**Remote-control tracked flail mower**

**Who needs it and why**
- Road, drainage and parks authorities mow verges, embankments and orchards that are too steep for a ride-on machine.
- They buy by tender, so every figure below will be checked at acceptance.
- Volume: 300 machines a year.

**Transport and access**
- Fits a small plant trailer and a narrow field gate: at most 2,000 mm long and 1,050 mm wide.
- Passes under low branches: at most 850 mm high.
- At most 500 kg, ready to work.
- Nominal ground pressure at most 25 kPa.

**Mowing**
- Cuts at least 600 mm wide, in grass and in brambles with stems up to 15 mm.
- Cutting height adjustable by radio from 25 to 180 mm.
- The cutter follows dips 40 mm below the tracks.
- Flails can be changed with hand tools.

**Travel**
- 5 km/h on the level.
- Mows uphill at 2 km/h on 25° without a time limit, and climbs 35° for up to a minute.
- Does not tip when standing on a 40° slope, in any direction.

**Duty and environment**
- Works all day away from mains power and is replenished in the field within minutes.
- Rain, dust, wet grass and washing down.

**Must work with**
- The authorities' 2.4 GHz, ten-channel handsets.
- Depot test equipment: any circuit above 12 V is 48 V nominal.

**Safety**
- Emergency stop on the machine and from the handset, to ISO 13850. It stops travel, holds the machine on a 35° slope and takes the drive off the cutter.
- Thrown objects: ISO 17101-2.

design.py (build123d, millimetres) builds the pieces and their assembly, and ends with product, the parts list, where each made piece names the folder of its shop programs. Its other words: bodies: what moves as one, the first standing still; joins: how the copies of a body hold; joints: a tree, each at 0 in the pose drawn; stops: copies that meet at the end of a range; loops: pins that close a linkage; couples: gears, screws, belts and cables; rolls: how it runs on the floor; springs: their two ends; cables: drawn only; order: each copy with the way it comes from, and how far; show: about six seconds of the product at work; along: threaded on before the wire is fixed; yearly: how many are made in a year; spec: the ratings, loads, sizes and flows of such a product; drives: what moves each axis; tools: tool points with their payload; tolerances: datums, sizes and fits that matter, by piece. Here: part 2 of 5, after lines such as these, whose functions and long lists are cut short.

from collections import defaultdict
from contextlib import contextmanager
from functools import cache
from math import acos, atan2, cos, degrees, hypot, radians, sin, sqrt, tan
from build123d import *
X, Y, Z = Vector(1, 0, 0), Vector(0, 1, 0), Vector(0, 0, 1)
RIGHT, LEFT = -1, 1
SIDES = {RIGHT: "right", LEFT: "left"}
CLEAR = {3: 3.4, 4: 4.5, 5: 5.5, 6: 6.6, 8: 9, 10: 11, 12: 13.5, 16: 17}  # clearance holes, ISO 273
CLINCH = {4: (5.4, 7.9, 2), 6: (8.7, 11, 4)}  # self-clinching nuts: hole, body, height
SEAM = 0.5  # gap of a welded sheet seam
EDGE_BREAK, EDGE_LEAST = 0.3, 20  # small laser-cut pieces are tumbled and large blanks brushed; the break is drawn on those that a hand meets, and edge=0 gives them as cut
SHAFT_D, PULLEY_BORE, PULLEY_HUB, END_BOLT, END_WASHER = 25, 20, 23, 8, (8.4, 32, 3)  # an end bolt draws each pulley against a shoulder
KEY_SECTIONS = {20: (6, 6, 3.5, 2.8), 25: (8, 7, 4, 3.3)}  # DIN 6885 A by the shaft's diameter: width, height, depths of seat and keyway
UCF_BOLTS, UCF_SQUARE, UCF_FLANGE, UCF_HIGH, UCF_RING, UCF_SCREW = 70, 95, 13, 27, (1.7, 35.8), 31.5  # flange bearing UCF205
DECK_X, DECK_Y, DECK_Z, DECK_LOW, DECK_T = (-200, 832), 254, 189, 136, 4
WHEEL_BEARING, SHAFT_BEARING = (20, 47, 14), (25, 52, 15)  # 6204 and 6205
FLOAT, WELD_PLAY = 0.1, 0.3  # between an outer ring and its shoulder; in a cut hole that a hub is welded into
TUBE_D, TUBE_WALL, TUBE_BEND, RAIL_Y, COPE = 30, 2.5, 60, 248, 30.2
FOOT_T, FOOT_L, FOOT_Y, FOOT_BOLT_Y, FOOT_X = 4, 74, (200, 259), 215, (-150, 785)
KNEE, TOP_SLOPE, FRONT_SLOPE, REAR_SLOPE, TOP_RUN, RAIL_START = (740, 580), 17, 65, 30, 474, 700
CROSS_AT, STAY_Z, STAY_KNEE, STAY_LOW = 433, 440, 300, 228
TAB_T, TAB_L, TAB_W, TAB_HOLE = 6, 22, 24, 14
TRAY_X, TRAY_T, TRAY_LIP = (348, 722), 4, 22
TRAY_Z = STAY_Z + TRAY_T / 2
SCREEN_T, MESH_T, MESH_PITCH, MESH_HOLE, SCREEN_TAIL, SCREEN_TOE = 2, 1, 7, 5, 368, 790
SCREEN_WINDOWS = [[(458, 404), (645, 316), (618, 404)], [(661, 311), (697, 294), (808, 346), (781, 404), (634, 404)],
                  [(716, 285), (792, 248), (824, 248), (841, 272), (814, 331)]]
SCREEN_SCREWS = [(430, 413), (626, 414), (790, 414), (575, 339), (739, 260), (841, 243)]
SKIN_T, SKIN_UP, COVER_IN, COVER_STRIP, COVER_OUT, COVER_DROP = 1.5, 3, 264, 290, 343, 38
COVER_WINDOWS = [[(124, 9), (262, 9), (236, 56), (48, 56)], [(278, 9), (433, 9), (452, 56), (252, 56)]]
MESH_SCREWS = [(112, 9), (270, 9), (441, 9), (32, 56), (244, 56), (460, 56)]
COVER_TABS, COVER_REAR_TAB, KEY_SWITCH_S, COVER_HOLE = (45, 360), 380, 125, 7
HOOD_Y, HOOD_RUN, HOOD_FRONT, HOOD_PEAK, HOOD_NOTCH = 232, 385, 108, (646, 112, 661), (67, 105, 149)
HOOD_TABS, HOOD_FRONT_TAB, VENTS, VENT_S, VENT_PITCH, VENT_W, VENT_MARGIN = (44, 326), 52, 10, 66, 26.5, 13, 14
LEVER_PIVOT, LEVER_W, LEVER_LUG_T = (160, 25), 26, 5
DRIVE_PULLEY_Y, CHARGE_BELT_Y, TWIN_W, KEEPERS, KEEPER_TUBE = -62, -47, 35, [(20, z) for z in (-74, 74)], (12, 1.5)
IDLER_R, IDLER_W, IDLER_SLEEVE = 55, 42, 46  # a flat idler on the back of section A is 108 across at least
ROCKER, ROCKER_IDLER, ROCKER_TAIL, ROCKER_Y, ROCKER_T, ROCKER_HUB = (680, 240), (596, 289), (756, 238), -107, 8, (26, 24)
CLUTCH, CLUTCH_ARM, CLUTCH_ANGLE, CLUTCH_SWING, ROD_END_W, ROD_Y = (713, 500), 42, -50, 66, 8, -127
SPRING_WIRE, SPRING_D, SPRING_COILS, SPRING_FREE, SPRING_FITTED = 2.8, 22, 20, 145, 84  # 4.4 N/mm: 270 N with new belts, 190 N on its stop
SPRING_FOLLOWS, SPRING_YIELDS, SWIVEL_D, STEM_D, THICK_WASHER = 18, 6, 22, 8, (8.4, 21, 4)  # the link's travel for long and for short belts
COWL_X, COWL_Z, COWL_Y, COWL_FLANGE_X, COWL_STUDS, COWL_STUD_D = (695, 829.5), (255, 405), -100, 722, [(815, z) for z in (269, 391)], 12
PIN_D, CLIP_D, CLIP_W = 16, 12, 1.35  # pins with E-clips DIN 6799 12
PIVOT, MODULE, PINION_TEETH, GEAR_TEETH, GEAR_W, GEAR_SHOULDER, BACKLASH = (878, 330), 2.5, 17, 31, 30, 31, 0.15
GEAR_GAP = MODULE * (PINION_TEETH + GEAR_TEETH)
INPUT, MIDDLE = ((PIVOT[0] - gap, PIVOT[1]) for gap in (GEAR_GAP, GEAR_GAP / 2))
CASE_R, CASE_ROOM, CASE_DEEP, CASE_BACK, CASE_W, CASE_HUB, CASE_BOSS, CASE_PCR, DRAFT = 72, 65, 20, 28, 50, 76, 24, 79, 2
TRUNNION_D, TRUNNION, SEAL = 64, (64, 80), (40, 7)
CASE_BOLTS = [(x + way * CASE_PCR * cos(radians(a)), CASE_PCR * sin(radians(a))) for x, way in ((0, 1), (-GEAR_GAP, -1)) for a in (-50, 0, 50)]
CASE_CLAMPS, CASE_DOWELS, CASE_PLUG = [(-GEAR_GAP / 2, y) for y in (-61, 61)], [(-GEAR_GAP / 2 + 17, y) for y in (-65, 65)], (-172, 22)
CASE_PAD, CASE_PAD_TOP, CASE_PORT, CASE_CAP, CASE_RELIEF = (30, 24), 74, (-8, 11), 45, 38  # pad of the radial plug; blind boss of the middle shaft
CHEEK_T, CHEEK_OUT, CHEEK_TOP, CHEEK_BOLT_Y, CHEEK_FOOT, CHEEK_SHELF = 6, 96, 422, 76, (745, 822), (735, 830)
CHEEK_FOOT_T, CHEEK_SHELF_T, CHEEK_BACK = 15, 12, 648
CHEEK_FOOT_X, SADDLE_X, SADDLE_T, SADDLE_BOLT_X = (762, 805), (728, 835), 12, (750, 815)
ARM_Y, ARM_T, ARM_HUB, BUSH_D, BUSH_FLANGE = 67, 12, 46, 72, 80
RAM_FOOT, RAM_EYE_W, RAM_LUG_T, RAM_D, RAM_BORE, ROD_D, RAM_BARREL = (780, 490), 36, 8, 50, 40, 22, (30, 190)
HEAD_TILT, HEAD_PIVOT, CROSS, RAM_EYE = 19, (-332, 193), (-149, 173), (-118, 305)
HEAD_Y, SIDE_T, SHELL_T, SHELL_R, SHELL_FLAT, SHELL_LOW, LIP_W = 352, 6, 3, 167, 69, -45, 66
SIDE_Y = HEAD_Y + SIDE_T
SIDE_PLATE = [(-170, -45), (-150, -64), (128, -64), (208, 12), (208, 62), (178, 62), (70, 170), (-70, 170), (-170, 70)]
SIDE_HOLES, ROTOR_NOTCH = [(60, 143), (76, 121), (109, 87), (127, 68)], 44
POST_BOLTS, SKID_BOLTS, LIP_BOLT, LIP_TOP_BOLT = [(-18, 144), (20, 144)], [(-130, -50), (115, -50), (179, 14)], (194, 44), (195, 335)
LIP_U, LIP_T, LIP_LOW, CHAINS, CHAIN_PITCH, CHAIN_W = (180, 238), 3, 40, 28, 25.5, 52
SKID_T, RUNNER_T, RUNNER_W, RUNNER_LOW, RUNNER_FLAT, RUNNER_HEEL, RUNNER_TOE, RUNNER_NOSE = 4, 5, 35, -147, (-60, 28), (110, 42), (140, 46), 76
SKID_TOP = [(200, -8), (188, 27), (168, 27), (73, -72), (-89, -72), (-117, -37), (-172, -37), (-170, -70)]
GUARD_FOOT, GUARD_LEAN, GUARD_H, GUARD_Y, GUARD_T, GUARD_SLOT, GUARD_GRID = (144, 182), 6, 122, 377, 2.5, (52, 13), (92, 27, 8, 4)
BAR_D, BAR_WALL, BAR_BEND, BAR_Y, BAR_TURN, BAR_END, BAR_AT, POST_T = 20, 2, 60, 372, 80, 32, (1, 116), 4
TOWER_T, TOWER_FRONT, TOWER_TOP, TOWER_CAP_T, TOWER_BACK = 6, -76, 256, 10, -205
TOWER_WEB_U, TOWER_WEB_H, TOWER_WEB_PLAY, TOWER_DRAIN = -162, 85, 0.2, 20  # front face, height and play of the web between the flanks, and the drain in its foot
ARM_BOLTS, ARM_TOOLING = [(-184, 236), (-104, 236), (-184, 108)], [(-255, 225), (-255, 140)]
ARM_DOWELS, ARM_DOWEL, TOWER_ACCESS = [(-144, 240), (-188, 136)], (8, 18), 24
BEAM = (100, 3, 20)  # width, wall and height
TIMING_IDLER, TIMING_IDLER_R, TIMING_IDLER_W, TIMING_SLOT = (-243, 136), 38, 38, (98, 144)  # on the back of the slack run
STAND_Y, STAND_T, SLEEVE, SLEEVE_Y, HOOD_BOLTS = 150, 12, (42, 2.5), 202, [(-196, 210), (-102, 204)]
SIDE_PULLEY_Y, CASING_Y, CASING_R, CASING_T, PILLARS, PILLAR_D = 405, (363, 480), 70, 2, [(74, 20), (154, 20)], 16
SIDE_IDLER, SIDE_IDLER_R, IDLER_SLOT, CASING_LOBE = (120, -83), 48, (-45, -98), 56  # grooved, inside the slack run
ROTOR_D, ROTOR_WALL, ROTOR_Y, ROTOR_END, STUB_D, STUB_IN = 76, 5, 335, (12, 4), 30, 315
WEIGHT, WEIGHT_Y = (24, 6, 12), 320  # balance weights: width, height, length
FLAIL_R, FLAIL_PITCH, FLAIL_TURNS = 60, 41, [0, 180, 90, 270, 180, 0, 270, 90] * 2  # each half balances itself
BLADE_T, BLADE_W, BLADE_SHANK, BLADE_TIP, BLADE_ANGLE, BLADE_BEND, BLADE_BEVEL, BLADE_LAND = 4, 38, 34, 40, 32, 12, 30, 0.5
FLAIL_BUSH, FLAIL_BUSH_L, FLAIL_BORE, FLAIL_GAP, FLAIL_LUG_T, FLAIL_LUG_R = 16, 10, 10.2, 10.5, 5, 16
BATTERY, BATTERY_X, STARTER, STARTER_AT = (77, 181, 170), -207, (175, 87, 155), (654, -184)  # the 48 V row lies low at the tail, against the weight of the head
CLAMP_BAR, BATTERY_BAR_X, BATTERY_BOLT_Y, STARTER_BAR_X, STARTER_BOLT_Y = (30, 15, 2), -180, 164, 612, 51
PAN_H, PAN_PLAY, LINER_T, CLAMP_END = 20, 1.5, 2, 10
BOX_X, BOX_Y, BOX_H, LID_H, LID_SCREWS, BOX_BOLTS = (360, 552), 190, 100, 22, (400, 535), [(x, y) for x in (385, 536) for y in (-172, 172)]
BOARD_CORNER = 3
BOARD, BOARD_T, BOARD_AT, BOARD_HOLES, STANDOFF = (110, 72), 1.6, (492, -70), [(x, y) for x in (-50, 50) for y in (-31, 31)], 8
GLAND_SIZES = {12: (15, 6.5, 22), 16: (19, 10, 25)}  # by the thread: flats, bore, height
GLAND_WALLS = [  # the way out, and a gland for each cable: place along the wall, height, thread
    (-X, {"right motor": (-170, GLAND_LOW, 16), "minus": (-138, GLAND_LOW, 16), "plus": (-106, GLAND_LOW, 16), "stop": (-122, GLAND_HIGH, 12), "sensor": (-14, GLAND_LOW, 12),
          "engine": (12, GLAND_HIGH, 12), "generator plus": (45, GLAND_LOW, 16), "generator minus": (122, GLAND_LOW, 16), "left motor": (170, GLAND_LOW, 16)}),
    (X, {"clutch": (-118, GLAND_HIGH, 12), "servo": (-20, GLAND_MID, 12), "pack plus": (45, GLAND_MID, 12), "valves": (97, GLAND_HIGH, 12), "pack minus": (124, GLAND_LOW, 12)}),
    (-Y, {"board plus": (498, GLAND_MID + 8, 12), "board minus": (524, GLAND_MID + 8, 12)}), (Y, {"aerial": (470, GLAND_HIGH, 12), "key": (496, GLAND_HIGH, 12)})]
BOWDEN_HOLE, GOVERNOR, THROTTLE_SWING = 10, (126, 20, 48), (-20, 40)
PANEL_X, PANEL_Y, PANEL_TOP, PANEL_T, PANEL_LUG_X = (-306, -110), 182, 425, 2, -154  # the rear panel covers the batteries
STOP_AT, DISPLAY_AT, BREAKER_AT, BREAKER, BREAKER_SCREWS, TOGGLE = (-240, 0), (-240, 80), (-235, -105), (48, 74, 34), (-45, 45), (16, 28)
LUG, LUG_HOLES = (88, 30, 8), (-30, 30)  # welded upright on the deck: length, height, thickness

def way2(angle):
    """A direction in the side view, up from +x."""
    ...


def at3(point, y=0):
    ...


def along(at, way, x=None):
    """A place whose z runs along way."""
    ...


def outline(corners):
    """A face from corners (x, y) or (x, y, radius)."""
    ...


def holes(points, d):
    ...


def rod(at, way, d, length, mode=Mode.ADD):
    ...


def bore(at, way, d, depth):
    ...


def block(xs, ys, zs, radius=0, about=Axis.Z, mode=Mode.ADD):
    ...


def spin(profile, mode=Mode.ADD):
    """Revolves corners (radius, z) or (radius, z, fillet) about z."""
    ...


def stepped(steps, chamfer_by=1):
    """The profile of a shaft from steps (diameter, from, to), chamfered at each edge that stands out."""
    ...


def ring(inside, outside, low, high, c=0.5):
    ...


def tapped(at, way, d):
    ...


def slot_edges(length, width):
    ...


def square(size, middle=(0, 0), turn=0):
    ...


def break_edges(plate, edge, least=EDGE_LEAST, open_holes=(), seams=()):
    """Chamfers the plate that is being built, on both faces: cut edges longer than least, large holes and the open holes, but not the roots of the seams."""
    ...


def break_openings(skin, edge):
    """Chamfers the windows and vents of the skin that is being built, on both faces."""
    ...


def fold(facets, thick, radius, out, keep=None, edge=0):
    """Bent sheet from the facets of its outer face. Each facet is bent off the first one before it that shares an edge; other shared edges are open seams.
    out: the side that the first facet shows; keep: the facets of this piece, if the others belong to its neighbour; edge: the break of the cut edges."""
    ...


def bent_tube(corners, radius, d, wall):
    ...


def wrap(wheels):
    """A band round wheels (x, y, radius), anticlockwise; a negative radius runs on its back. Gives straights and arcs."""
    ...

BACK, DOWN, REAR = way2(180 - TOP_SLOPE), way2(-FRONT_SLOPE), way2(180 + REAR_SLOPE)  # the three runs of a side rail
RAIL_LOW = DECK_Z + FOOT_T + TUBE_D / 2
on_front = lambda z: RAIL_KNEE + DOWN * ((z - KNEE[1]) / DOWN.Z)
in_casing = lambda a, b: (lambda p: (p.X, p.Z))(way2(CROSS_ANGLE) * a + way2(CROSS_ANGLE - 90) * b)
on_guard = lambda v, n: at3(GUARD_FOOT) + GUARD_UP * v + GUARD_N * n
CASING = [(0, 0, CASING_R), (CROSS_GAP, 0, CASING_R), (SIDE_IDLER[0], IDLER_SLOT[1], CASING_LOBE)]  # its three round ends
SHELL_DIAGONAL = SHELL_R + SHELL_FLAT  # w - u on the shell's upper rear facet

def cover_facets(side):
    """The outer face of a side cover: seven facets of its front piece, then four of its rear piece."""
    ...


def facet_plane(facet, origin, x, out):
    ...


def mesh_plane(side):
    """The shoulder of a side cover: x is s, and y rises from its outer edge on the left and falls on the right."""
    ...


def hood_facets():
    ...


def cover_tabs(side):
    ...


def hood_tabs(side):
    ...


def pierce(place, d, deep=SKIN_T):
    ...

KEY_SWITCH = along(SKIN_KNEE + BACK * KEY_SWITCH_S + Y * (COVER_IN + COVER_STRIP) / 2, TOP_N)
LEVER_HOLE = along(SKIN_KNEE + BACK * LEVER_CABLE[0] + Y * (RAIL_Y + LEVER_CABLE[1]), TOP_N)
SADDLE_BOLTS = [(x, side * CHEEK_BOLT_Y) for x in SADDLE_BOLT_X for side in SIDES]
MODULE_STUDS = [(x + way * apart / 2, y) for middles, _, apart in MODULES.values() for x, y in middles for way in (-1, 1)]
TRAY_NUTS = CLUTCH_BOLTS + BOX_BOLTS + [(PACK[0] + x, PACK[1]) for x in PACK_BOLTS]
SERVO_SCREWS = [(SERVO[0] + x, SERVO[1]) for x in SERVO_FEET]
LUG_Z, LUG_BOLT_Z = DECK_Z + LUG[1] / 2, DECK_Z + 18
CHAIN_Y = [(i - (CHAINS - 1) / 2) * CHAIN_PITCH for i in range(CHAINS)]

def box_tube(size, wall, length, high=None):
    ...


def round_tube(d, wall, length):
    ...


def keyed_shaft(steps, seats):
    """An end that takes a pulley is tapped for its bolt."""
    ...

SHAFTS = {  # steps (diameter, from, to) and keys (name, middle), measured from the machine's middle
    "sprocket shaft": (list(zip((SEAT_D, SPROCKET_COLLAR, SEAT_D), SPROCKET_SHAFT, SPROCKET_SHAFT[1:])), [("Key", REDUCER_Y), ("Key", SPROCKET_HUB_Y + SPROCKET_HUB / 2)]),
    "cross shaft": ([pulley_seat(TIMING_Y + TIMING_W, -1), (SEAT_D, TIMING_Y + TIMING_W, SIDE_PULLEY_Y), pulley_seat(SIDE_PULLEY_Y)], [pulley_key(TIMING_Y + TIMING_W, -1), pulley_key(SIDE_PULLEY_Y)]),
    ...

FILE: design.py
def make_cage_foot():
    with BuildPart() as foot:
        with BuildSketch():
            with Locations((0, sum(FOOT_Y) / 2 - RAIL_Y)):
                RectangleRounded(FOOT_L, FOOT_Y[1] - FOOT_Y[0], 5)
            holes([(x, FOOT_BOLT_Y - RAIL_Y) for x in (-25, 25)], CLEAR[8])
        extrude(amount=FOOT_T)
    return foot.part


def make_tab():
    with BuildPart() as tab:
        with BuildSketch():
            add(outline([(-TAB_HOLE, -TAB_W / 2), (TAB_L - TAB_HOLE, -TAB_W / 2, 8), (TAB_L - TAB_HOLE, TAB_W / 2, 8), (-TAB_HOLE, TAB_W / 2)]))
            holes([(0, 0)], 6)
        extrude(amount=-TAB_T)
    return tab.part


def make_lever_lug():
    s, h = LEVER_PIVOT
    with BuildPart() as lug:
        with BuildSketch():
            add(outline([(s - 12, TUBE_D / 2), (s + 12, TUBE_D / 2), (s + 8, h + 8, 6), (s - 8, h + 8, 6)]))
            holes([LEVER_PIVOT], CLEAR[6])
        extrude(amount=LEVER_LUG_T / 2, both=True)
    return lug.part


def make_tray():
    (x0, x1), y, z = TRAY_X, RAIL_Y - TUBE_D / 2, TRAY_Z - TRAY_T
    with BuildPart() as tray:
        fold([[(x0, -y, z), (x1, -y, z), (x1, y, z), (x0, y, z)], [(x0, -y, z), (x0, y, z), (x0, y, z + TRAY_LIP), (x0, -y, z + TRAY_LIP)]], TRAY_T, TRAY_T, -Z)
        with BuildSketch(Plane.XY.offset(z)):
            for points, d in ((TRAY_NUTS, CLEAR[8]), (SERVO_SCREWS, 4)):
                with Locations(*points):
                    Circle(d / 2)
        extrude(amount=TRAY_T, mode=Mode.SUBTRACT)
    return tray.part


def screen_corners(inset):
    """The triangle between stay, front rail and the rail's foot."""
    r = TUBE_D / 2 + inset
    front = lambda z: (on_front(z).X - r / sin(radians(FRONT_SLOPE)), z)
    return [(SCREEN_TAIL + 5 * inset, STAY_Z - r), (SCREEN_TOE + inset / 2, RAIL_LOW + r), (*front(RAIL_LOW + r), TUBE_BEND - r), front(STAY_Z - r)]


def make_screen(edge=EDGE_BREAK):
    with BuildPart() as screen:
        with BuildSketch():
            add(outline(screen_corners(0.1)))
            for window in SCREEN_WINDOWS:
                add(outline([(*p, 3) for p in window]), mode=Mode.SUBTRACT)
            holes(SCREEN_SCREWS, CLEAR[5])
        extrude(amount=SCREEN_T)
        break_edges(screen, edge)
    return screen.part


# ---------------------------------------------------------------- Covers

def front_cover(side, edge):
    shoulder = mesh_plane(side)
    with BuildPart() as cover:
        fold(cover_facets(side), SKIN_T, SKIN_T, Y * side, range(7), edge)
        with BuildSketch(shoulder):
            for window in COVER_WINDOWS:
                add(outline([(s, side * v, 2) for s, v in window]))
            with Locations(*[(s, side * v) for s, v in MESH_SCREWS]):
                Circle(CLEAR[4] / 2)
        extrude(amount=-SKIN_T - 0.1, mode=Mode.SUBTRACT)
        for tab in cover_tabs(side)[:2]:
            pierce(tab, COVER_HOLE)
        if side == LEFT:
            pierce(KEY_SWITCH, 12.2)
            pierce(LEVER_HOLE, BOWDEN_HOLE)
        break_openings(cover, edge)
    return cover.part


def rear_cover(side, edge):
    with BuildPart() as cover:
        fold(cover_facets(side), SKIN_T, SKIN_T, Y * side, range(7, 11), edge)
        pierce(cover_tabs(side)[2], COVER_HOLE)
    return cover.part


def make_front_cover_right(edge=EDGE_BREAK):
    return front_cover(RIGHT, edge)


def make_front_cover_left(edge=EDGE_BREAK):
    return front_cover(LEFT, edge)


def make_rear_cover_right(edge=EDGE_BREAK):
    return rear_cover(RIGHT, edge)


def make_rear_cover_left(edge=EDGE_BREAK):
    return rear_cover(LEFT, edge)


def make_hood(edge=EDGE_BREAK):
    facets = hood_facets()
    with BuildPart() as hood:
        fold(facets, SKIN_T, SKIN_T, Z, edge=edge)
        for side, facet in zip(SIDES, facets[3:]):
            flank = facet_plane(facet, facet[1], BACK, Z)
            peak = flank.to_local_coords(facet[2])
            slope = abs(peak.Y) / (HOOD_RUN - peak.X)
            top = lambda s: (slope * (HOOD_RUN - s + VENT_MARGIN) - VENT_MARGIN) / (1 + slope)  # the vents lean back by 45 degrees
            with BuildSketch(flank):
                for i in range(VENTS):
                    a, b = (VENT_S + i * VENT_PITCH + way * VENT_W / 2 for way in (-1, 1))
                    add(outline([(s + v - VENT_MARGIN, side * v) for s, v in ((a, VENT_MARGIN), (b, VENT_MARGIN), (b, top(b)), (a, top(a)))]))
            extrude(amount=-SKIN_T - 0.1, mode=Mode.SUBTRACT)
            for tab in hood_tabs(side):
                pierce(tab, COVER_HOLE)
        break_openings(hood, edge)
    return hood.part


# ---------------------------------------------------------------- Front gearbox, clutch and lift

CAST_FILLET, CASE_STOCK, CASE_EAR, CASE_EAR_H, LEAD_IN, TRUNNION_PLAY = 3, 2, 20, 30, 0.8, 0.18  # the bush closes by 0.07 as it is pressed in
CASE_FLOOR = CASE_DEEP + SHAFT_BEARING[2] + FLOAT


def drafted(middle, d, low, high, foot=0):
    """A boss that is d across at the joint face and narrows by the draft; foot is a fillet at its lower end."""
    r = lambda z: d / 2 - z * tan(radians(DRAFT))
    flare = [(r(low) + foot + 0.1, low), (r(low), low + 0.01, foot)] if foot else [(r(low), low)]
    return Solid.revolve(Plane.XZ * outline([(0, low), *flare, (r(high), high), (0, high)]), 360, Axis.Z).moved(Pos(*middle))


def drafted_oval(radius, low, high):
    r = lambda z: radius - z * tan(radians(DRAFT))
    half = Plane.YZ * outline([(0, low), (r(low), low), (r(high), high, CAST_FILLET), (0, high)])
    end, side = Solid.revolve(half, -180, Axis.Z), Solid.extrude(half, -X * GEAR_GAP)
    turned = Pos(-GEAR_GAP, 0) * Rot(0, 0, 180)
    return end.fuse(side, end.moved(turned), side.moved(turned)).clean()


def gear_room(low):
    """The hollow of a half, less the pads that take its clamp screws and dowels."""
    pads = [Solid.make_cylinder(d / 2, CASE_DEEP - low, Plane((*p, low))) for points, d in ((CASE_CLAMPS, CASE_EAR), (CASE_DOWELS, CASE_EAR - 4)) for p in points]
    return max(drafted_oval(CASE_ROOM, low, CASE_DEEP).cut(*pads).solids(), key=lambda solid: solid.volume)


def gearbox_casting(stock=0):
    """Half of the case as cast, with its joint face on z = 0 and the output shaft on the axis; stock is left on the faces that are machined."""
    with BuildPart() as case:
        add(drafted_oval(CASE_R, -stock, CASE_BACK))
        add([drafted(p, CASE_BOSS, -stock, CASE_W + stock) for p in CASE_BOLTS] + [drafted(p, CASE_EAR, -stock, CASE_EAR_H + stock) for p in CASE_CLAMPS])
        add(drafted(CASE_PLUG, CASE_EAR, CASE_DEEP, CASE_EAR_H + stock))
        add([drafted(p, CASE_HUB + 2, CASE_BACK, top + stock, CAST_FILLET) for p, top in (((0, 0), TRUNNION[1]), ((-GEAR_GAP, 0), CASE_W))])
        add(drafted((-GEAR_GAP / 2, 0), CASE_HUB - 6, CASE_BACK, CASE_CAP, CAST_FILLET))
        with BuildSketch(Plane.XY.offset(-stock)):
            with Locations((CASE_PORT[0], CASE_PAD_TOP + CASE_STOCK - 10)):
                RectangleRounded(CASE_PAD[0], 20, CAST_FILLET)
        extrude(amount=CASE_PAD[1] + stock, taper=DRAFT)
        add(gear_room(-stock), mode=Mode.SUBTRACT)
    return case.part


def make_gearbox_half():
    """Both halves are the same piece. The hole in its rim takes the breather on top and the drain plug below; the left one of the two in its side is the level of 0.35 l of oil"""
    casting = gearbox_casting()
    with BuildPart() as half:
        add(casting)
        r, (low, high) = (TRUNNION_D - TRUNNION_PLAY) / 2, TRUNNION
        spin([(r, low), (CASE_HUB, low), (CASE_HUB, high), (r - LEAD_IN, high), (r, high - LEAD_IN)], Mode.SUBTRACT)
        seat, seal, floor = SHAFT_BEARING[1] / 2, SEAL[0] / 2, CASE_FLOOR
        for x, top, lead in ((0, TRUNNION[1], LEAD_IN), (-GEAR_GAP / 2, CASE_RELIEF, 0), (-GEAR_GAP, CASE_W, LEAD_IN)):
            mouth = [(seal, top - lead), (seal + lead, top)] if lead else [(seal, top)]
            section = [(0, CASE_DEEP), (seat + LEAD_IN, CASE_DEEP), (seat, CASE_DEEP + LEAD_IN), (seat, floor), (seal, floor), *mouth, (0, top)]
            revolve(Pos(x, 0) * Plane.XZ.location * outline(section), Axis((x, 0, 0), Z), mode=Mode.SUBTRACT)
        for points, d, deep in ((CASE_BOLTS, CLEAR[8], CASE_W), (CASE_CLAMPS, CLEAR[6], CASE_W), (CASE_DOWELS, 5, CASE_BACK), ([CASE_PLUG], 10, CASE_EAR_H)):
            for p in points:
                bore((*p, 0), Z, d, deep)
        block((-CASE_R / 2, CASE_R / 2), (CASE_PAD_TOP, CASE_PAD_TOP + 2 * CASE_STOCK), (0, CASE_BACK), mode=Mode.SUBTRACT)
        bore((CASE_PORT[0], CASE_PAD_TOP, CASE_PORT[1]), -Y, 10, 20)
    return half.part


def geared_shaft(title, teeth):
    """Teeth and journals are one piece."""
    pitch_r, blank = MODULE * teeth / 2, keyed_shaft(*SHAFTS[title])
    base, root, beyond = pitch_r * cos(radians(20)), pitch_r - 1.25 * MODULE, pitch_r + 1.2 * MODULE
    involute = lambda r: degrees(tan(acos(min(1, base / r))) - acos(min(1, base / r)))
    half = lambda r: 90 / teeth - degrees(BACKLASH / 2 / pitch_r) + involute(pitch_r) - involute(r)
    on_flank = lambda r, way: Vector(r, 0).rotate(Axis.Z, 180 / teeth + way * (180 / teeth - half(r)))
    radii = [base + (beyond - base) * k / 4 for k in range(5)]
    flanks = [edge for way in (-1, 1) for edge in (Edge.make_line(on_flank(root, way), on_flank(base, way)),
                                                   *(Edge.make_three_point_arc(*[on_flank(r, way) for r in three]) for three in (radii[:3], radii[2:])))]
    gap = Face(Wire(flanks + [Edge.make_line(on_flank(r, -1), on_flank(r, 1)) for r in (root, beyond)]))
    with BuildPart() as shaft:
        add(blank)
        with Locations((0, 0, -GEAR_W / 2)), PolarLocations(0, teeth):
            add(Solid.extrude(gap, Z * GEAR_W), mode=Mode.SUBTRACT)
    return shaft.part


def make_gear():
    return geared_shaft("gear", GEAR_TEETH)


def make_input_shaft():
    return geared_shaft("input shaft", PINION_TEETH)


def make_output_shaft():
    return geared_shaft("output shaft", PINION_TEETH)


def make_cheek(edge=EDGE_BREAK):
    (f0, f1), (x, z) = CHEEK_FOOT, CASE_PLUG
    with BuildPart() as plate:
        with BuildSketch():
            add(outline([(f0, DECK_Z), (f1, DECK_Z), (f1, 215), (935, 240), (978, 315), (978, 345), (935, CHEEK_TOP), (CHEEK_BACK + 30, CHEEK_TOP), (CHEEK_BACK, CHEEK_TOP - 40),
                         (CHEEK_BACK, 320), (CHEEK_BACK + 10, 215, 20), (f0, 215)]))
            for points, d in (([PIVOT], CASE_HUB + 1), ([INPUT], SEAL[0] + 6), ([(PIVOT[0] + x, PIVOT[1] + side * z) for side in SIDES], 24), ([ROCKER], PIN_D + WELD_PLAY),
                              ([(PIVOT[0] + p[0], PIVOT[1] + p[1]) for p in CASE_BOLTS], CLEAR[8])):
                holes(points, d)
        extrude(amount=CHEEK_T)
        break_edges(plate, edge)
    return plate.part


def cheek_bar(xs, thick, bolts, d):
    """A bar that is welded along a cheek, about the line of its bolts."""
    with BuildPart() as bar:
        with BuildSketch():
            with Locations((sum(xs) / 2, 0)):
                Rectangle(xs[1] - xs[0], 2 * (CHEEK_OUT - CHEEK_BOLT_Y))
            holes([(x, 0) for x in bolts], d)
        extrude(amount=thick)
    return bar.part


def make_cheek_foot():
    return cheek_bar(CHEEK_FOOT, CHEEK_FOOT_T, CHEEK_FOOT_X, CLEAR[10])


def make_cheek_shelf():
    return cheek_bar(CHEEK_SHELF, CHEEK_SHELF_T, SADDLE_BOLT_X, 10)


def make_pulley_cowl():
    """It covers the input pulley and its nip, and keeps the slack belts in their grooves."""
    (x0, x1), (z0, z1), y = COWL_X, COWL_Z, COWL_Y - SKIN_T
    face = [at3(p, y) for p in ((x0, z0), (COWL_FLANGE_X, z0), (x1, z0), (x1, z1), (COWL_FLANGE_X, z1), (x0, z1))]
    out = Y * (-CASE_W - CHEEK_T - 1 - y)
    with BuildPart() as cowl:
        fold([face] + [[face[i], face[i + 1], face[i + 1] + out, face[i] + out] for i in (1, 2, 3)], SKIN_T, SKIN_T, -Y)
        with BuildSketch(Plane.XZ.offset(-COWL_Y)):
            with Locations(*COWL_STUDS):
                Circle(CLEAR[6] / 2)
        extrude(amount=SKIN_T, mode=Mode.SUBTRACT)
    return cowl.part


def make_saddle():
    with BuildPart() as saddle:
        with BuildSketch():
            with Locations((sum(SADDLE_X) / 2, 0)):
                RectangleRounded(SADDLE_X[1] - SADDLE_X[0], 2 * CHEEK_OUT, 8)
            holes(SADDLE_BOLTS, CLEAR[10])
        extrude(amount=SADDLE_T)
    return saddle.part


def ram_lug(drop, foot):
    """A lug about its pin: drop down to the plate that it stands on, between two places along that plate."""
    with BuildPart() as lug:
        with BuildSketch():
            Circle(18)
            with Locations((sum(foot) / 2, 1 - drop)):
                Rectangle(foot[1] - foot[0], 2)
            make_hull()
            holes([(0, 0)], PIN_D)
        extrude(amount=RAM_LUG_T)
    return lug.part


def make_saddle_lug():
    return ram_lug(RAM_FOOT[1] - CHEEK_TOP - SADDLE_T, (-42, 32))


def make_tower_lug():
    return ram_lug(RAM_EYE[1] - TOWER_TOP - TOWER_CAP_T, (-50, 22))


RAM_SPAN = RAM_EYE_W + 1 + 2 * RAM_LUG_T
RAM_GROOVE = RAM_SPAN + 0.4
RAM_PIN_HOLE = 4, RAM_SPAN + 13  # diameter and place
RAM_PIN = [(24, -5, 0), (PIN_D - 0.1, 0, RAM_GROOVE), (CLIP_D, RAM_GROOVE, RAM_GROOVE + CLIP_W), (PIN_D - 0.1, RAM_GROOVE + CLIP_W, RAM_SPAN + 20)]
STUD_SEAT = -ROCKER_Y + ROCKER_T - ROCKER_HUB[1] - CASE_W - CHEEK_T
STUD_GROOVE = STUD_SEAT + ROCKER_HUB[1] + 0.3
ROCKER_STUD = [(PIN_D, -CHEEK_T, 0), (22, 0, STUD_SEAT), (PIN_D - 0.06, STUD_SEAT, STUD_GROOVE), (CLIP_D, STUD_GROOVE, STUD_GROOVE + CLIP_W), (PIN_D - 0.06, STUD_GROOVE + CLIP_W, STUD_GROOVE + 5)]
SWIVEL_GROOVE, SWIVEL_HOLE = ROCKER_T + 0.3, ROD_Y - ROCKER_Y + ROCKER_T
SWIVEL = [(SWIVEL_D, 2 * SWIVEL_HOLE + 2, 0), (PIN_D - 0.06, 0, SWIVEL_GROOVE), (CLIP_D, SWIVEL_GROOVE, SWIVEL_GROOVE + CLIP_W), (PIN_D - 0.06, SWIVEL_GROOVE + CLIP_W, SWIVEL_GROOVE + 4)]
SPRING_SEAT = SWIVEL_D / 2 + THICK_WASHER[2]  # along the link, from the rocker's tail
SPRING_TOP, STEM_STOP = SPRING_SEAT + SPRING_FITTED, -SWIVEL_D / 2 - SPRING_FOLLOWS
STEM_TOP = SPRING_TOP + 21
STEM = [(6, STEM_STOP - 11, STEM_STOP), (STEM_D - 0.1, STEM_STOP, SPRING_SEAT + SPRING_YIELDS), (15, SPRING_SEAT + SPRING_YIELDS, SPRING_TOP),
        (SPRING_D, SPRING_TOP, SPRING_TOP + 3), (11, SPRING_TOP + 3, STEM_TOP)]


def ungrooved(steps):
    return stepped([*steps[:-3], (steps[-1][0], steps[-3][1], steps[-1][2])])


def grooved(steps):
    """A pin's profile, whose clip groove keeps its sharp edges."""
    plain, r, (_, low, high) = ungrooved(steps), steps[-1][0] / 2, steps[-2]
    return plain[:-3] + [(r, low), (CLIP_D / 2, low), (CLIP_D / 2, high), (r, high)] + plain[-3:]


def make_ram_pin():
    with BuildPart() as pin:
        spin(grooved(RAM_PIN))
        bore((0, -PIN_D, RAM_PIN_HOLE[1]), Y, RAM_PIN_HOLE[0], 2 * PIN_D)
    return pin.part


def make_rocker_stud():
    with BuildPart() as stud:
        spin(grooved(ROCKER_STUD))
    return stud.part


def make_swivel():
    """It turns in the rocker's tail, and the spring stem slides through it"""
    with BuildPart() as swivel:
        spin(grooved(SWIVEL))
        bore((-SWIVEL_D, 0, SWIVEL_HOLE), X, STEM_D + 0.2, 2 * SWIVEL_D)
    return swivel.part


def make_spring_stem():
    """The lower end of the clutch link: thread for the stop nut, stem, guide and seat of the spring, and the ferrule that takes the rod."""
    with BuildPart() as stem:
        spin(stepped(STEM, 0.6))
        tapped((0, 0, STEM_TOP), -Z, 6)
    return stem.part


def make_clutch_spring():
    """It sets the belts' tension, 170 N each on the slack run, and follows up 16 mm of their length"""
    return round_tube(SPRING_D, SPRING_WIRE, SPRING_FITTED)


def link_between(a, b, width, mode=Mode.ADD):
    with Locations(Location(((a[0] + b[0]) / 2, (a[1] + b[1]) / 2), degrees(atan2(b[1] - a[1], b[0] - a[0])))):
        SlotCenterToCenter(hypot(b[0] - a[0], b[1] - a[1]), width, mode=mode)


def make_rocker():
    with BuildPart() as rocker:
        with BuildSketch():
            link_between(ROCKER, ROCKER_IDLER, 30)
            link_between(ROCKER, ROCKER_TAIL, 30)
            with Locations(ROCKER):
                Circle(21)
            holes([ROCKER], ROCKER_HUB[0] + WELD_PLAY)
            holes([ROCKER_IDLER], CLEAR[10])
            holes([ROCKER_TAIL], PIN_D)
        extrude(amount=ROCKER_T)
    return rocker.part


def make_rocker_hub():
    with BuildPart() as hub:
        spin(ring(PIN_D, ROCKER_HUB[0], 0, ROCKER_HUB[1]))
    return hub.part


def make_clutch_crank():
    with BuildPart() as crank:
        with BuildSketch():
            link_between((0, 0), (CLUTCH_ARM, 0), 19)
            Circle(12)
            add(Face(Wire.make_circle(6.1)) & Face.make_rect(14, 9.2), mode=Mode.SUBTRACT)  # two flats, as on the actuator's shaft
            holes([(CLUTCH_ARM, 0)], 6)
        extrude(amount=ROCKER_T)
    return crank.part

def make_lift_arm():
    with BuildPart() as arm:
        with BuildSketch():
            with Locations(HEAD_PIVOT):
                Circle(ARM_HUB)
            add(outline([(HEAD_PIVOT[0] + 8, HEAD_PIVOT[1] + ARM_HUB - 2), (HEAD_PIVOT[0] - 20, HEAD_PIVOT[1] - ARM_HUB + 6), (-190, 86, 15), (-166, 92, 15), (-84, 222, 15),
                         (-84, TOWER_TOP - 1, 15), (-200, TOWER_TOP - 1)]))
            holes([HEAD_PIVOT], BUSH_D)
            holes(ARM_BOLTS, CLEAR[12])
            holes(ARM_DOWELS, ARM_DOWEL[0])  # reamed together with the tower, they keep the cross shaft parallel to the gearbox
            holes(ARM_TOOLING, CLEAR[6])  # the arm is screwed down by these while its seat is bored
        extrude(amount=ARM_T)
    return arm.part


BUSH_LIP, BUSH_SEAT = ARM_Y - TRUNNION[0] - 0.7, BUSH_D + 0.09


def make_lift_bush():
    lip, r = BUSH_LIP, BUSH_SEAT / 2
    with BuildPart() as bush:
        spin([(TRUNNION_D / 2 + 0.5, -lip), (BUSH_FLANGE / 2, -lip), (BUSH_FLANGE / 2, 0), (r, 0), (r, ARM_T - 0.8), (r - 0.5, ARM_T),
              (TRUNNION_D / 2, ARM_T), (TRUNNION_D / 2, 0.5 - lip)])
    return bush.part


# ---------------------------------------------------------------- Head

def strips(points, low, high):
    """The facets of a section (u, w) that runs across the machine."""
    return [[at3(a, low), at3(b, low), at3(b, high), at3(a, high)] for a, b in zip(points, points[1:])]


def make_shell(edge=EDGE_BREAK):
    section = [(-SHELL_R, SHELL_LOW), (-SHELL_R, SHELL_FLAT), (-SHELL_FLAT, SHELL_R), (SHELL_FLAT, SHELL_R), (SHELL_DIAGONAL - LIP_W, LIP_W), (208, LIP_W)]
    facets = strips(section, -HEAD_Y, HEAD_Y)
    with BuildPart() as shell:
        fold([facets[i] for i in (2, 1, 3, 0, 4)], SHELL_T, SHELL_T + 1, Z)
        for side in SIDES:
            bore((LIP_TOP_BOLT[0], side * LIP_TOP_BOLT[1], LIP_W), -Z, CLEAR[8], SHELL_T)
        break_edges(shell, edge)
    return shell.part


def make_shell_beam():
    """Welded along the inside of the shell under the tower, it ties the tower to both side plates"""
    return box_tube(*BEAM[:2], 2 * HEAD_Y, BEAM[2]).part


def casing_outline(inset=0):
    return Face(Wire(wrap([(*in_casing(a, b), r - inset) for a, b, r in CASING])))


def side_plate(side, edge):
    with BuildPart() as plate:
        with BuildSketch():
            add(outline(SIDE_PLATE))
            if side == LEFT:  # the ear that carries the cross shaft and closes the belt casing
                add(casing_outline())
                holes([CROSS], SHAFT_D + 7)
                holes(square(UCF_BOLTS, CROSS, 45), CLEAR[10])
                link_between(*(in_casing(SIDE_IDLER[0], b) for b in IDLER_SLOT), CLEAR[10], Mode.SUBTRACT)
            with Locations((0, -40)):
                SlotCenterToCenter(80, ROTOR_NOTCH, rotation=90, mode=Mode.SUBTRACT)
            holes(square(UCF_BOLTS), CLEAR[10])
            holes(SIDE_HOLES + POST_BOLTS + SKID_BOLTS + [LIP_BOLT], CLEAR[8])
        extrude(amount=SIDE_T)
        break_edges(plate, edge, open_holes=SIDE_HOLES)
    return plate.part


def make_side_plate_right(edge=EDGE_BREAK):
    return side_plate(RIGHT, edge)


def make_side_plate_left(edge=EDGE_BREAK):
    return side_plate(LEFT, edge)


def make_tower():
    on_shell = lambda u: (u, u + SHELL_DIAGONAL + 0.2)
    flank = [on_shell(TOWER_FRONT), (TOWER_FRONT, TOWER_TOP), (TOWER_BACK + 4, TOWER_TOP), (TOWER_BACK, 88), on_shell(-160)]
    with BuildPart() as tower:
        fold(strips(flank[:2], -ARM_Y, ARM_Y) + [[at3(p, side * ARM_Y) for p in flank] for side in SIDES], TOWER_T, TOWER_T * 1.25, X)
        for points, d in ((ARM_BOLTS, CLEAR[12]), (ARM_DOWELS, ARM_DOWEL[0]), ([CROSS], TOWER_ACCESS)):  # the last lets a socket through to the cross shaft's end bolt
            for p in points:
                bore(at3(p, -ARM_Y), Y, d, 2 * ARM_Y)
    return tower.part


def make_tower_web():
    """Welded to both flanks and the shell, it closes the tower's foot into a box; a spanner reaches the front nuts over it"""
    with BuildPart() as web:
        with BuildSketch():
            Rectangle(2 * (ARM_Y - TOWER_T) - TOWER_WEB_PLAY, TOWER_WEB_H, align=(Align.CENTER, Align.MIN))
            holes([(0, 0)], TOWER_DRAIN)
        extrude(amount=TOWER_T)
    return web.part


def make_tower_cap():
    with BuildPart() as cap:
        with BuildSketch():
            with Locations(((TOWER_FRONT - 186) / 2, 0)):
                RectangleRounded(TOWER_FRONT + 186, 2 * ARM_Y - TOWER_T, 10)
        extrude(amount=TOWER_CAP_T)
    return cap.part


def make_bearing_stand():
    with BuildPart() as stand:
        with BuildSketch():
            add(outline([(-162, SHELL_DIAGONAL - 162), (-78, SHELL_DIAGONAL - 78), (-88, 210, 10), (-149, 242, 20), (-208, 218, 10), (-263, 152, 20), (-263, 78, 15)]))
            link_between(*((TIMING_IDLER[0], w) for w in TIMING_SLOT), CLEAR[10], Mode.SUBTRACT)
            holes([CROSS], SHAFT_D + 7)
            holes(square(UCF_BOLTS, CROSS, 45), 10)
            holes(HOOD_BOLTS, CLEAR[6])
        extrude(amount=STAND_T)
    return stand.part


def make_shaft_sleeve():
    return round_tube(*SLEEVE, HEAD_Y - SLEEVE_Y)


def make_belt_hood(edge=EDGE_BREAK):
    """It covers the toothed belt between gearbox and cross shaft"""
    face = [at3(p, STAND_Y) for p in ((-388, 140), (-388, 252), (-146, 232), (-90, 213), (-90, 154), (-124, 120), (-300, 134))]
    out = -Y * 53
    legs = [(b, (a - b).normalized(), (c - b).normalized()) for a, b, c in zip(face, face[1:4], face[2:])]
    with BuildPart() as cover:
        fold([face] + [[face[i], face[i + 1], face[i + 1] + out, face[i] + out] for i in range(4)], SHELL_T, SHELL_T, Y)
        with BuildSketch(Plane.XZ.offset(-STAND_Y)):
            with Locations((CROSS[0], CROSS[1] - 40)):
                SlotCenterToCenter(80, SHAFT_D + 7, rotation=90)
            link_between(*((TIMING_IDLER[0], w) for w in TIMING_SLOT), 22)
            with Locations(*HOOD_BOLTS):
                Circle(CLINCH[6][0] / 2)
        extrude(amount=SHELL_T, mode=Mode.SUBTRACT)
        break_edges(cover, edge, seams=[corner + out / 2 + (u + v) * SHELL_T / u.cross(v).length for corner, u, v in legs])
    return cover.part


def make_cross_shaft():
    return keyed_shaft(*SHAFTS["cross shaft"])


def make_casing_band(edge=EDGE_BREAK):
    with BuildPart() as casing:
        with BuildSketch():
            add(casing_outline())
            add(casing_outline(CASING_T), mode=Mode.SUBTRACT)
            seam = casing_outline(CASING_T / 2).edges().filter_by(GeomType.LINE).sort_by(Axis.X)[0]
            with Locations(Location(seam @ 0.5, degrees(atan2((seam % 0).Y, (seam % 0).X)))):
                Rectangle(SEAM, 4 * CASING_T, mode=Mode.SUBTRACT)
        extrude(amount=CASING_Y[1] - CASING_Y[0])
        break_edges(casing, edge)
    return casing.part


def make_casing_face(edge=EDGE_BREAK):
    with BuildPart() as face:
        with BuildSketch():
            add(casing_outline(CASING_T / 2))
            holes([in_casing(*p) for p in PILLARS], CLEAR[8])
        extrude(amount=CASING_T)
        break_edges(face, edge)
    return face.part


PILLAR = PILLAR_D, CASING_Y[1] - SIDE_Y, 8  # diameter, length and thread
COWL_STUD = COWL_STUD_D, -COWL_Y - CASE_W - CHEEK_T, 6


def tapped_post(d, length, thread_d):
    with BuildPart() as post:
        spin(stepped([(d, 0, length)], 0.5))
        tapped((0, 0, length), -Z, thread_d)
    return post.part


def make_pillar():
    return tapped_post(*PILLAR)


def make_cowl_stud():
    return tapped_post(*COWL_STUD)


IDLER_SPACER = (20, 4.5, SIDE_PULLEY_Y - (IDLER_SLEEVE - TWIN_W) / 2 - SIDE_Y)


def make_idler_spacer():
    return round_tube(*IDLER_SPACER)


def runner_line(lift):
    """The runner's curve, so far above its sole: heel arc, flat, toe arc, nose."""
    (heel_r, heel_a), (toe_r, toe_a) = RUNNER_HEEL, RUNNER_TOE
    heel = lambda a: Vector(RUNNER_FLAT[0], RUNNER_LOW + heel_r) + Vector(0, lift - heel_r).rotate(Axis.Z, -a)
    toe = lambda a: Vector(RUNNER_FLAT[1], RUNNER_LOW + toe_r) + Vector(0, lift - toe_r).rotate(Axis.Z, a)
    return [Edge.make_three_point_arc(heel(heel_a), heel(heel_a / 2), heel(0)), Edge.make_line(heel(0), toe(0)),
            Edge.make_three_point_arc(toe(0), toe(toe_a / 2), toe(toe_a)), Edge.make_line(toe(toe_a), toe(toe_a) + Vector(RUNNER_NOSE, 0).rotate(Axis.Z, toe_a))]


def make_runner():
    sole, top = runner_line(0), runner_line(RUNNER_T)
    with BuildPart() as runner:
        extrude(Face(Wire([*sole, Edge.make_line(sole[-1] @ 1, top[-1] @ 1), *top, Edge.make_line(top[0] @ 0, sole[0] @ 0)])), RUNNER_W, dir=Z)
    return runner.part


def make_skid_plate(edge=EDGE_BREAK):
    line = runner_line(RUNNER_T)
    with BuildPart() as plate:
        with BuildSketch():
            with BuildLine():
                add(line)
                Polyline(line[-1] @ 1, *SKID_TOP, line[0] @ 0)
            make_face()
            holes(SKID_BOLTS, CLEAR[8])
        extrude(amount=SKID_T, dir=Z)
        break_edges(plate, edge)
    return plate.part


def make_chain_lip(edge=EDGE_BREAK):
    (u0, u1), w, y = LIP_U, LIP_W + LIP_T, SIDE_Y + LIP_T
    ear = [(u0, w), (u1, w), (u1, LIP_LOW), (205, 30), (u0, 31)]
    with BuildPart() as lip:
        fold(strips(ear[:3], -y, y) + [[at3(p, side * y) for p in ear] for side in SIDES], LIP_T, LIP_T, Z)
        for at in CHAIN_Y:
            bore((u1, at, CHAIN_W), -X, CLEAR[6], LIP_T)
        for side in SIDES:
            bore((LIP_TOP_BOLT[0], side * LIP_TOP_BOLT[1], w), -Z, CLEAR[8], LIP_T)
            bore(at3(LIP_BOLT, side * y), -Y * side, CLEAR[8], LIP_T)
        break_edges(lip, edge, 3 * LIP_T, seams=[(u1 - LIP_T, side * SIDE_Y, CHAIN_W) for side in SIDES])
    return lip.part


def make_guard_plate(edge=EDGE_BREAK):
    with BuildPart() as plate:
        with BuildSketch():
            RectangleRounded(2 * GUARD_Y, GUARD_H, 2)
            with GridLocations(*GUARD_GRID):
                SlotOverall(*GUARD_SLOT, mode=Mode.SUBTRACT)
        extrude(amount=GUARD_T)
        break_edges(plate, edge)
    return plate.part


def guard_bar_corners():
    corner, turned = BAR_Y + BAR_BEND * tan(radians(BAR_TURN / 2)), BAR_END + BAR_BEND * tan(radians(BAR_TURN / 2))
    end = lambda side: Vector(-turned * sin(radians(BAR_TURN)), side * (corner + turned * cos(radians(BAR_TURN))), 0)
    return [end(RIGHT), -Y * corner, Y * corner, end(LEFT)]


def make_guard_bar():
    with BuildPart() as bar:
        bent_tube(guard_bar_corners(), BAR_BEND, BAR_D, BAR_WALL)
    return bar.part


def make_guard_post():
    low, high = (on_guard(v, -GUARD_T) for v in (30, 104))
    with BuildPart() as post:
        with BuildSketch():
            add(outline([(-38, 131, 4), (32, 131, 4), (79, 212), (98, 224, 10), (low.X, low.Z), (high.X, high.Z), (124, 287), (111, 270), (55, 274, 4)]))
            holes(POST_BOLTS, CLEAR[8])
        extrude(amount=POST_T)
    return post.part


# ---------------------------------------------------------------- Rotor

def make_rotor_tube():
    return round_tube(ROTOR_D, ROTOR_WALL, 2 * ROTOR_Y)


ROTOR_SPIGOT, ROTOR_BORE = ROTOR_D / 2 - ROTOR_WALL - 0.2, STUB_D + 0.1


def make_rotor_end():
    spigot, (deep, rim) = ROTOR_SPIGOT, ROTOR_END
    with BuildPart() as end:
        spin([(ROTOR_BORE / 2, -deep), (spigot - 1, -deep), (spigot, 1 - deep), (spigot, 0), (ROTOR_D / 2, 0), (ROTOR_D / 2, rim - 0.5), (ROTOR_D / 2 - 0.5, rim),
              (ROTOR_BORE / 2 + 0.5, rim), (ROTOR_BORE / 2, rim - 0.5)])
    return end.part


def make_idle_stub():
    return keyed_shaft(*SHAFTS["idle stub"])


def make_drive_stub():
    return keyed_shaft(*SHAFTS["drive stub"])


def make_balance_weight():
    """One is welded on at each end, where the balancing machine asks for it, and ground down until the rotor runs within G 6.3 of ISO 21940"""
    wide, high, length = WEIGHT
    with BuildPart() as weight:
        with BuildSketch():
            add(outline([(0, -wide / 2), (ROTOR_D / 2 + high, -wide / 2, 2), (ROTOR_D / 2 + high, wide / 2, 2), (0, wide / 2)]))
            holes([(0, 0)], ROTOR_D)
        extrude(amount=length)
    return weight.part


def make_flail_lug():
    with BuildPart() as lug:
        with BuildSketch():
            link_between((ROTOR_D / 2 - 10, 0), (FLAIL_R, 0), 2 * FLAIL_LUG_R)
            holes([(0, 0)], ROTOR_D)
            holes([(FLAIL_R, 0)], 10.5)
        extrude(amount=FLAIL_LUG_T)
    return lug.part


def make_flail_bush():
    with BuildPart() as bush:
        spin(ring(FLAIL_BORE, FLAIL_BUSH, 0, FLAIL_BUSH_L, 0.3))
    return bush.part


BLADE_BACK = way2(180 + BLADE_ANGLE)
BLADE_EYE = along(BLADE_BACK * BLADE_SHANK, way2(BLADE_ANGLE - 90), -BLADE_BACK)  # on the blade's bevelled side, x toward the tip
BLADE_RUN_OUT = 14


def blade_blank():
    half, top, tip = Y * BLADE_W / 2, BLADE_BACK * (BLADE_SHANK + BLADE_W / 2), X * BLADE_TIP
    with BuildPart() as blade:
        fold([[-half, tip - half, tip + half, half], [half, top + half, top - half, -half]], BLADE_T, BLADE_BEND, Z)
        fillet(blade.edges().filter_by(lambda e: abs(e.length - BLADE_T) < 0.01 and e.center().X < top.X + BLADE_T), BLADE_W / 2 - 1)
        pierce(BLADE_EYE, FLAIL_BUSH + 0.5, BLADE_T)
    return blade.part


def make_flail_blade():
    """The tip lies under z = 0; both of its edges are ground, so that the blade serves on either side and can be turned round."""
    blank, bevel = blade_blank(), (BLADE_T - BLADE_LAND) / tan(radians(BLADE_BEVEL))
    with BuildPart() as blade:
        add(blank)
        with BuildSketch(Plane.YZ.offset(-BLADE_RUN_OUT)):
            for side in SIDES:
                add(outline([(side * BLADE_W / 2, BLADE_LAND - BLADE_T), (side * BLADE_W / 2, 0), (side * (BLADE_W / 2 - bevel), 0)]))
        extrude(amount=BLADE_TIP + BLADE_RUN_OUT, mode=Mode.SUBTRACT)
    return blade.part


# ---------------------------------------------------------------- Electrics

def clamp_bar(reach):
    tube = box_tube(CLAMP_BAR[0], CLAMP_BAR[2], 2 * (reach + CLAMP_END), CLAMP_BAR[1]).part
    with BuildPart() as bar:
        add(tube)
        for z in (-reach, reach):
            bore((0, -CLAMP_BAR[1], z), Y, CLEAR[6], 2 * CLAMP_BAR[1])
    return bar.part


def make_battery_bar():
    return clamp_bar(BATTERY_BOLT_Y)


def make_starter_bar():
    return clamp_bar(STARTER_BOLT_Y)


def pan(xs, y, z, wall):
    floor = [(xs[0], -y), (xs[1], -y), (xs[1], y), (xs[0], y)]
    return [[(*p, z) for p in floor]] + [[(*a, z), (*b, z), (*b, z + wall), (*a, z + wall)] for a, b in zip(floor, floor[1:] + floor[:1])]


LID_SCREW_Z, LID_GAP = TRAY_Z + BOX_H - 10, SKIN_T + 0.3
on_wall = lambda out, s, z: Vector(BOX_X[out.X > 0], s, z) if out.X else Vector(s, out.Y * BOX_Y, z)
GLANDS = {name: (along(on_wall(out, s, z), out), d) for out, glands in GLAND_WALLS for name, (s, z, d) in glands.items()}


def battery_pan(length, width):
    half = PAN_PLAY + SKIN_T
    with BuildPart() as tray:
        fold(pan((-length / 2 - half, length / 2 + half), width / 2 + half, 0, PAN_H), SKIN_T, SKIN_T, -Z)
    return tray.part


def make_battery_pan():
    return battery_pan(BATTERY[1], 4 * BATTERY[0])


def make_starter_pan():
    return battery_pan(*STARTER[:2])


def make_control_box():
    with BuildPart() as box:
        fold(pan(BOX_X, BOX_Y, TRAY_Z, BOX_H - 2), SKIN_T, SKIN_T, -Z)
        with BuildSketch(Plane.XY.offset(TRAY_Z)):
            for points, d in ((MODULE_STUDS, 4), (BOX_BOLTS, CLEAR[8]), ([(BOARD_AT[0] + x, BOARD_AT[1] + y) for x, y in BOARD_HOLES], 4.2)):
                with Locations(*points):
                    Circle(d / 2)
        extrude(amount=SKIN_T, mode=Mode.SUBTRACT)
        for x in LID_SCREWS:
            bore((x, -BOX_Y, LID_SCREW_Z), Y, CLINCH[4][0], 2 * BOX_Y)
        for place, d in GLANDS.values():
            pierce(place, d + 0.3)
    return box.part


def make_control_lid():
    with BuildPart() as lid:
        fold(pan((BOX_X[0] - LID_GAP, BOX_X[1] + LID_GAP), BOX_Y + LID_GAP, TRAY_Z + BOX_H + SKIN_T, -LID_H), SKIN_T, SKIN_T, Z)
        for x in LID_SCREWS:
            bore((x, -BOX_Y - LID_GAP, LID_SCREW_Z), Y, CLEAR[4], 2 * (BOX_Y + LID_GAP))
    return lid.part


def make_interlock_board():
    with BuildPart() as board:
        with BuildSketch():
            RectangleRounded(*BOARD, BOARD_CORNER)
            holes(BOARD_HOLES, 3.2)
        extrude(amount=BOARD_T)
    return board.part


def make_rear_panel(edge=EDGE_BREAK):
    (x0, x1), low = PANEL_X, DECK_Z + 3
    face = [Vector(x0, *p) for p in ((PANEL_Y, low), (PANEL_Y, PANEL_TOP), (-PANEL_Y, PANEL_TOP), (-PANEL_Y, low))]
    with BuildPart() as panel:
        fold([face] + [[face[i], face[i + 1], face[i + 1] + X * (x1 - x0), face[i] + X * (x1 - x0)] for i in range(3)], PANEL_T, PANEL_T, -X)
        with BuildSketch(Plane.XY.offset(PANEL_TOP)):
            with Locations(STOP_AT, DISPLAY_AT):
                Circle(22.4 / 2)
            with Locations(BREAKER_AT):
                RectangleRounded(TOGGLE[0] + 1, TOGGLE[1] + 1, 2)
                with Locations(*[(0, y) for y in BREAKER_SCREWS]):
                    Circle(CLEAR[5] / 2)
        extrude(amount=-PANEL_T, mode=Mode.SUBTRACT)
        for x in LUG_HOLES:
            bore((PANEL_LUG_X + x, -PANEL_Y, LUG_BOLT_Z), Y, CLEAR[8], 2 * PANEL_Y)
        break_edges(panel, edge)
    return panel.part


# ---------------------------------------------------------------- Bought parts

HEXAGON = {4: 7, 5: 8, 6: 10, 8: 13, 10: 16, 12: 18, 16: 24}
FLANGE_HEAD = {6: (14, 6.6), 8: (18, 8.1), 10: (22, 9.2), 12: (26, 11.5)}  # DIN 6921
BUTTON_HEAD = {3: (5.7, 1.65), 4: (7.6, 2.2), 5: (9.5, 2.75), 6: (10.5, 3.3)}  # ISO 7380
NUT = {4: (3.2, 5), 5: (4.7, 6.2), 6: (5.2, 7), 8: (6.8, 9.2), 10: (8.4, 11.4), 12: (10.8, 14.4), 16: (14.8, 19.6)}  # ISO 4032, about ISO 7040


def hexagon(flats, low, high):
    r, c = flats / sqrt(3), flats / 16
    prism = Solid.extrude(outline([(r * cos(radians(a)), r * sin(radians(a))) for a in range(0, 360, 60)]).moved(Pos(0, 0, low)), Z * (high - low))
    add(prism & Solid.revolve(Plane.XZ * outline([(0, low), (r + 0.1, low), (r + 0.1, high - c), (flats / 2 - 0.1, high), (0, high)]), 360, Axis.Z))


def shank(d, length):
    spin([(0, -length), (d / 2 - d / 10, -length), (d / 2, d / 10 - length), (d / 2, 0), (0, 0)])


def make_flange_bolt(d, length):
    flange, high = FLANGE_HEAD[d]
    with BuildPart() as bolt:
        shank(d, length)
        spin([(0, 0), (flange / 2, 0), (flange / 2, d / 6), (HEXAGON[d] / 2 - 1, d / 3.5), (0, d / 3.5)])
        hexagon(HEXAGON[d], 0, high)
    return bolt.part


def make_hex_bolt(d, length):
    with BuildPart() as bolt:
        shank(d, length)
        hexagon(HEXAGON[d], 0, 0.64 * d)
    return bolt.part


def make_threaded_rod(d, length):
    with BuildPart() as stud:
        shank(d, length)
    return stud.part


def socket(flats, top, deep):
    extrude(outline([(flats / sqrt(3) * cos(radians(a)), flats / sqrt(3) * sin(radians(a))) for a in range(0, 360, 60)]).moved(Pos(0, 0, top)), -deep, mode=Mode.SUBTRACT)


def make_button_screw(d, length):
    head, high = BUTTON_HEAD[d]
    with BuildPart() as screw:
        shank(d, length)
        spin([(0, 0), (head / 2, 0), (head / 2, high * 0.15), (head * 0.45, high * 0.4), (head * 0.34, high * 0.78), (head * 0.23, high), (0, high)])
        socket(0.6 * d, high, high * 0.6)
    return screw.part


def make_set_screw(d, length):
    with BuildPart() as screw:
        shank(d, length)
        socket(d / 2, 0, length * 0.4)
    return screw.part


def make_shoulder_screw():
    with BuildPart() as screw:
        spin([(0, -9.5), (3, -9.5), (3, 0), (3.98, 0), (3.98, 10), (6.5, 10), (6.5, 15), (6, 15.5), (0, 15.5)])
        socket(4, 15.5, 3.3)
    return screw.part


def make_nut(d, lock=True):
    with BuildPart() as nut:
        hexagon(HEXAGON[d], 0, NUT[d][0])
        if lock:
            spin([(0, NUT[d][0]), (HEXAGON[d] * 0.47, NUT[d][0]), (HEXAGON[d] * 0.4, NUT[d][1]), (0, NUT[d][1])])
        bore((0, 0, 0), Z, d, 2 * d)
    return nut.part


def make_flange_nut(d):
    flange = FLANGE_HEAD[d][0] / 2
    with BuildPart() as nut:
        spin([(0, 0), (flange, 0), (flange, d / 6), (HEXAGON[d] / 2 - 1, d / 3.5), (0, d / 3.5)])
        hexagon(HEXAGON[d], 0, d)
        bore((0, 0, 0), Z, d, d)
    return nut.part


def make_weld_nut():
    with BuildPart() as nut:
        hexagon(14, 0, 6.5)
        bore((0, 0, 0), Z, 8, 6.5)
    return nut.part


def make_ring(inside_d, outside_d, high):
    with BuildPart() as part:
        spin([(inside_d / 2, 0), (outside_d / 2, 0), (outside_d / 2, high), (inside_d / 2, high)])
    return part.part


def make_panel_nut(d, flats=None):
    with BuildPart() as nut:
        hexagon(flats or (d + 4 if d > 12 else d + 2), 0, 4)
        bore((0, 0, 0), Z, d, 4)
    return nut.part


def make_gland(d):
    flats, hole, high = GLAND_SIZES[d]
    r = flats * 0.56
    with BuildPart() as gland:
        hexagon(flats, 0, 3.5)
        spin([(0, -8), (d / 2, -8), (d / 2, 0), (flats * 0.4, 0), (flats * 0.4, 5.5), (r, 5.5), (r, high - 5), (flats * 0.4, high), (0, high)])
        bore((0, 0, -8), Z, hole, high + 8)
    return gland.part


def make_clinch_nut(d):
    hole, body, high = CLINCH[d]
    with BuildPart() as nut:
        spin([(d / 2, -0.9), (hole / 2, -0.9), (hole / 2, 0), (body / 2, 0), (body / 2, high), (d / 2, high)])
    return nut.part


def make_inner_ring(size):
    return make_ring(size[0], size[0] + 8.6, size[2])


def make_outer_ring(size):
    (d, outside, wide), seal = size, size[1] / 2 - 4
    with BuildPart() as part:
        spin([(d / 2 + 4.35, 0.3), (seal, 0.3), (seal, 0), (outside / 2, 0), (outside / 2, wide), (seal, wide), (seal, wide - 0.3), (d / 2 + 4.35, wide - 0.3)])
    return part.part


def make_clip():
    with BuildPart() as clip:
        with BuildSketch():
            Circle(11.5)
            Circle(CLIP_D / 2, mode=Mode.SUBTRACT)
            add(outline([(0, -5.2), (4, -5.2), (12, -5.6), (12, 5.6), (4, 5.2), (0, 5.2)]), mode=Mode.SUBTRACT)
        extrude(amount=1.3)
    return clip.part


def make_standoff():
    return make_ring(3, 4.2, STANDOFF)


def make_dowel(d, length):
    with BuildPart() as dowel:
        spin(stepped([(d, 0, length)], d / 10))
    return dowel.part


def make_stud():
    with BuildPart() as stud:
        rod((0, 0, 0), Z, 4, 12)
    return stud.part


def make_key(d, length):
    wide, high, _, _ = KEY_SECTIONS[d]
    with BuildPart() as key:
        extrude(Face(Wire(slot_edges(length, wide))), high)
    return key.part


def make_seal_cap():
    with BuildPart() as cap:
        spin([(0, SEAL[1] - 2), (SEAL[0] / 2 - 3, SEAL[1] - 2), (SEAL[0] / 2 - 3, 0), (SEAL[0] / 2, 0), (SEAL[0] / 2, SEAL[1]), (0, SEAL[1])])
    return cap.part


def make_oil_plug():
    with BuildPart() as plug:
        shank(10, 10)
        hexagon(14, 0, 8)
    return plug.part


def make_breather():
    with BuildPart() as plug:
        shank(10, 10)
        hexagon(14, 0, 6)
        spin([(0, 6), (5, 6), (5, 16), (11, 16), (11, 27, 3), (0, 27)])
    return plug.part


UCF_RAMP = [(24, 12, 12.5), (44, 22, 2.5)]  # distance from the axis, half width, height
NIPPLE = along(Vector(33, 0, 20).rotate(Axis.Z, 112), X.rotate(Axis.Z, 112))
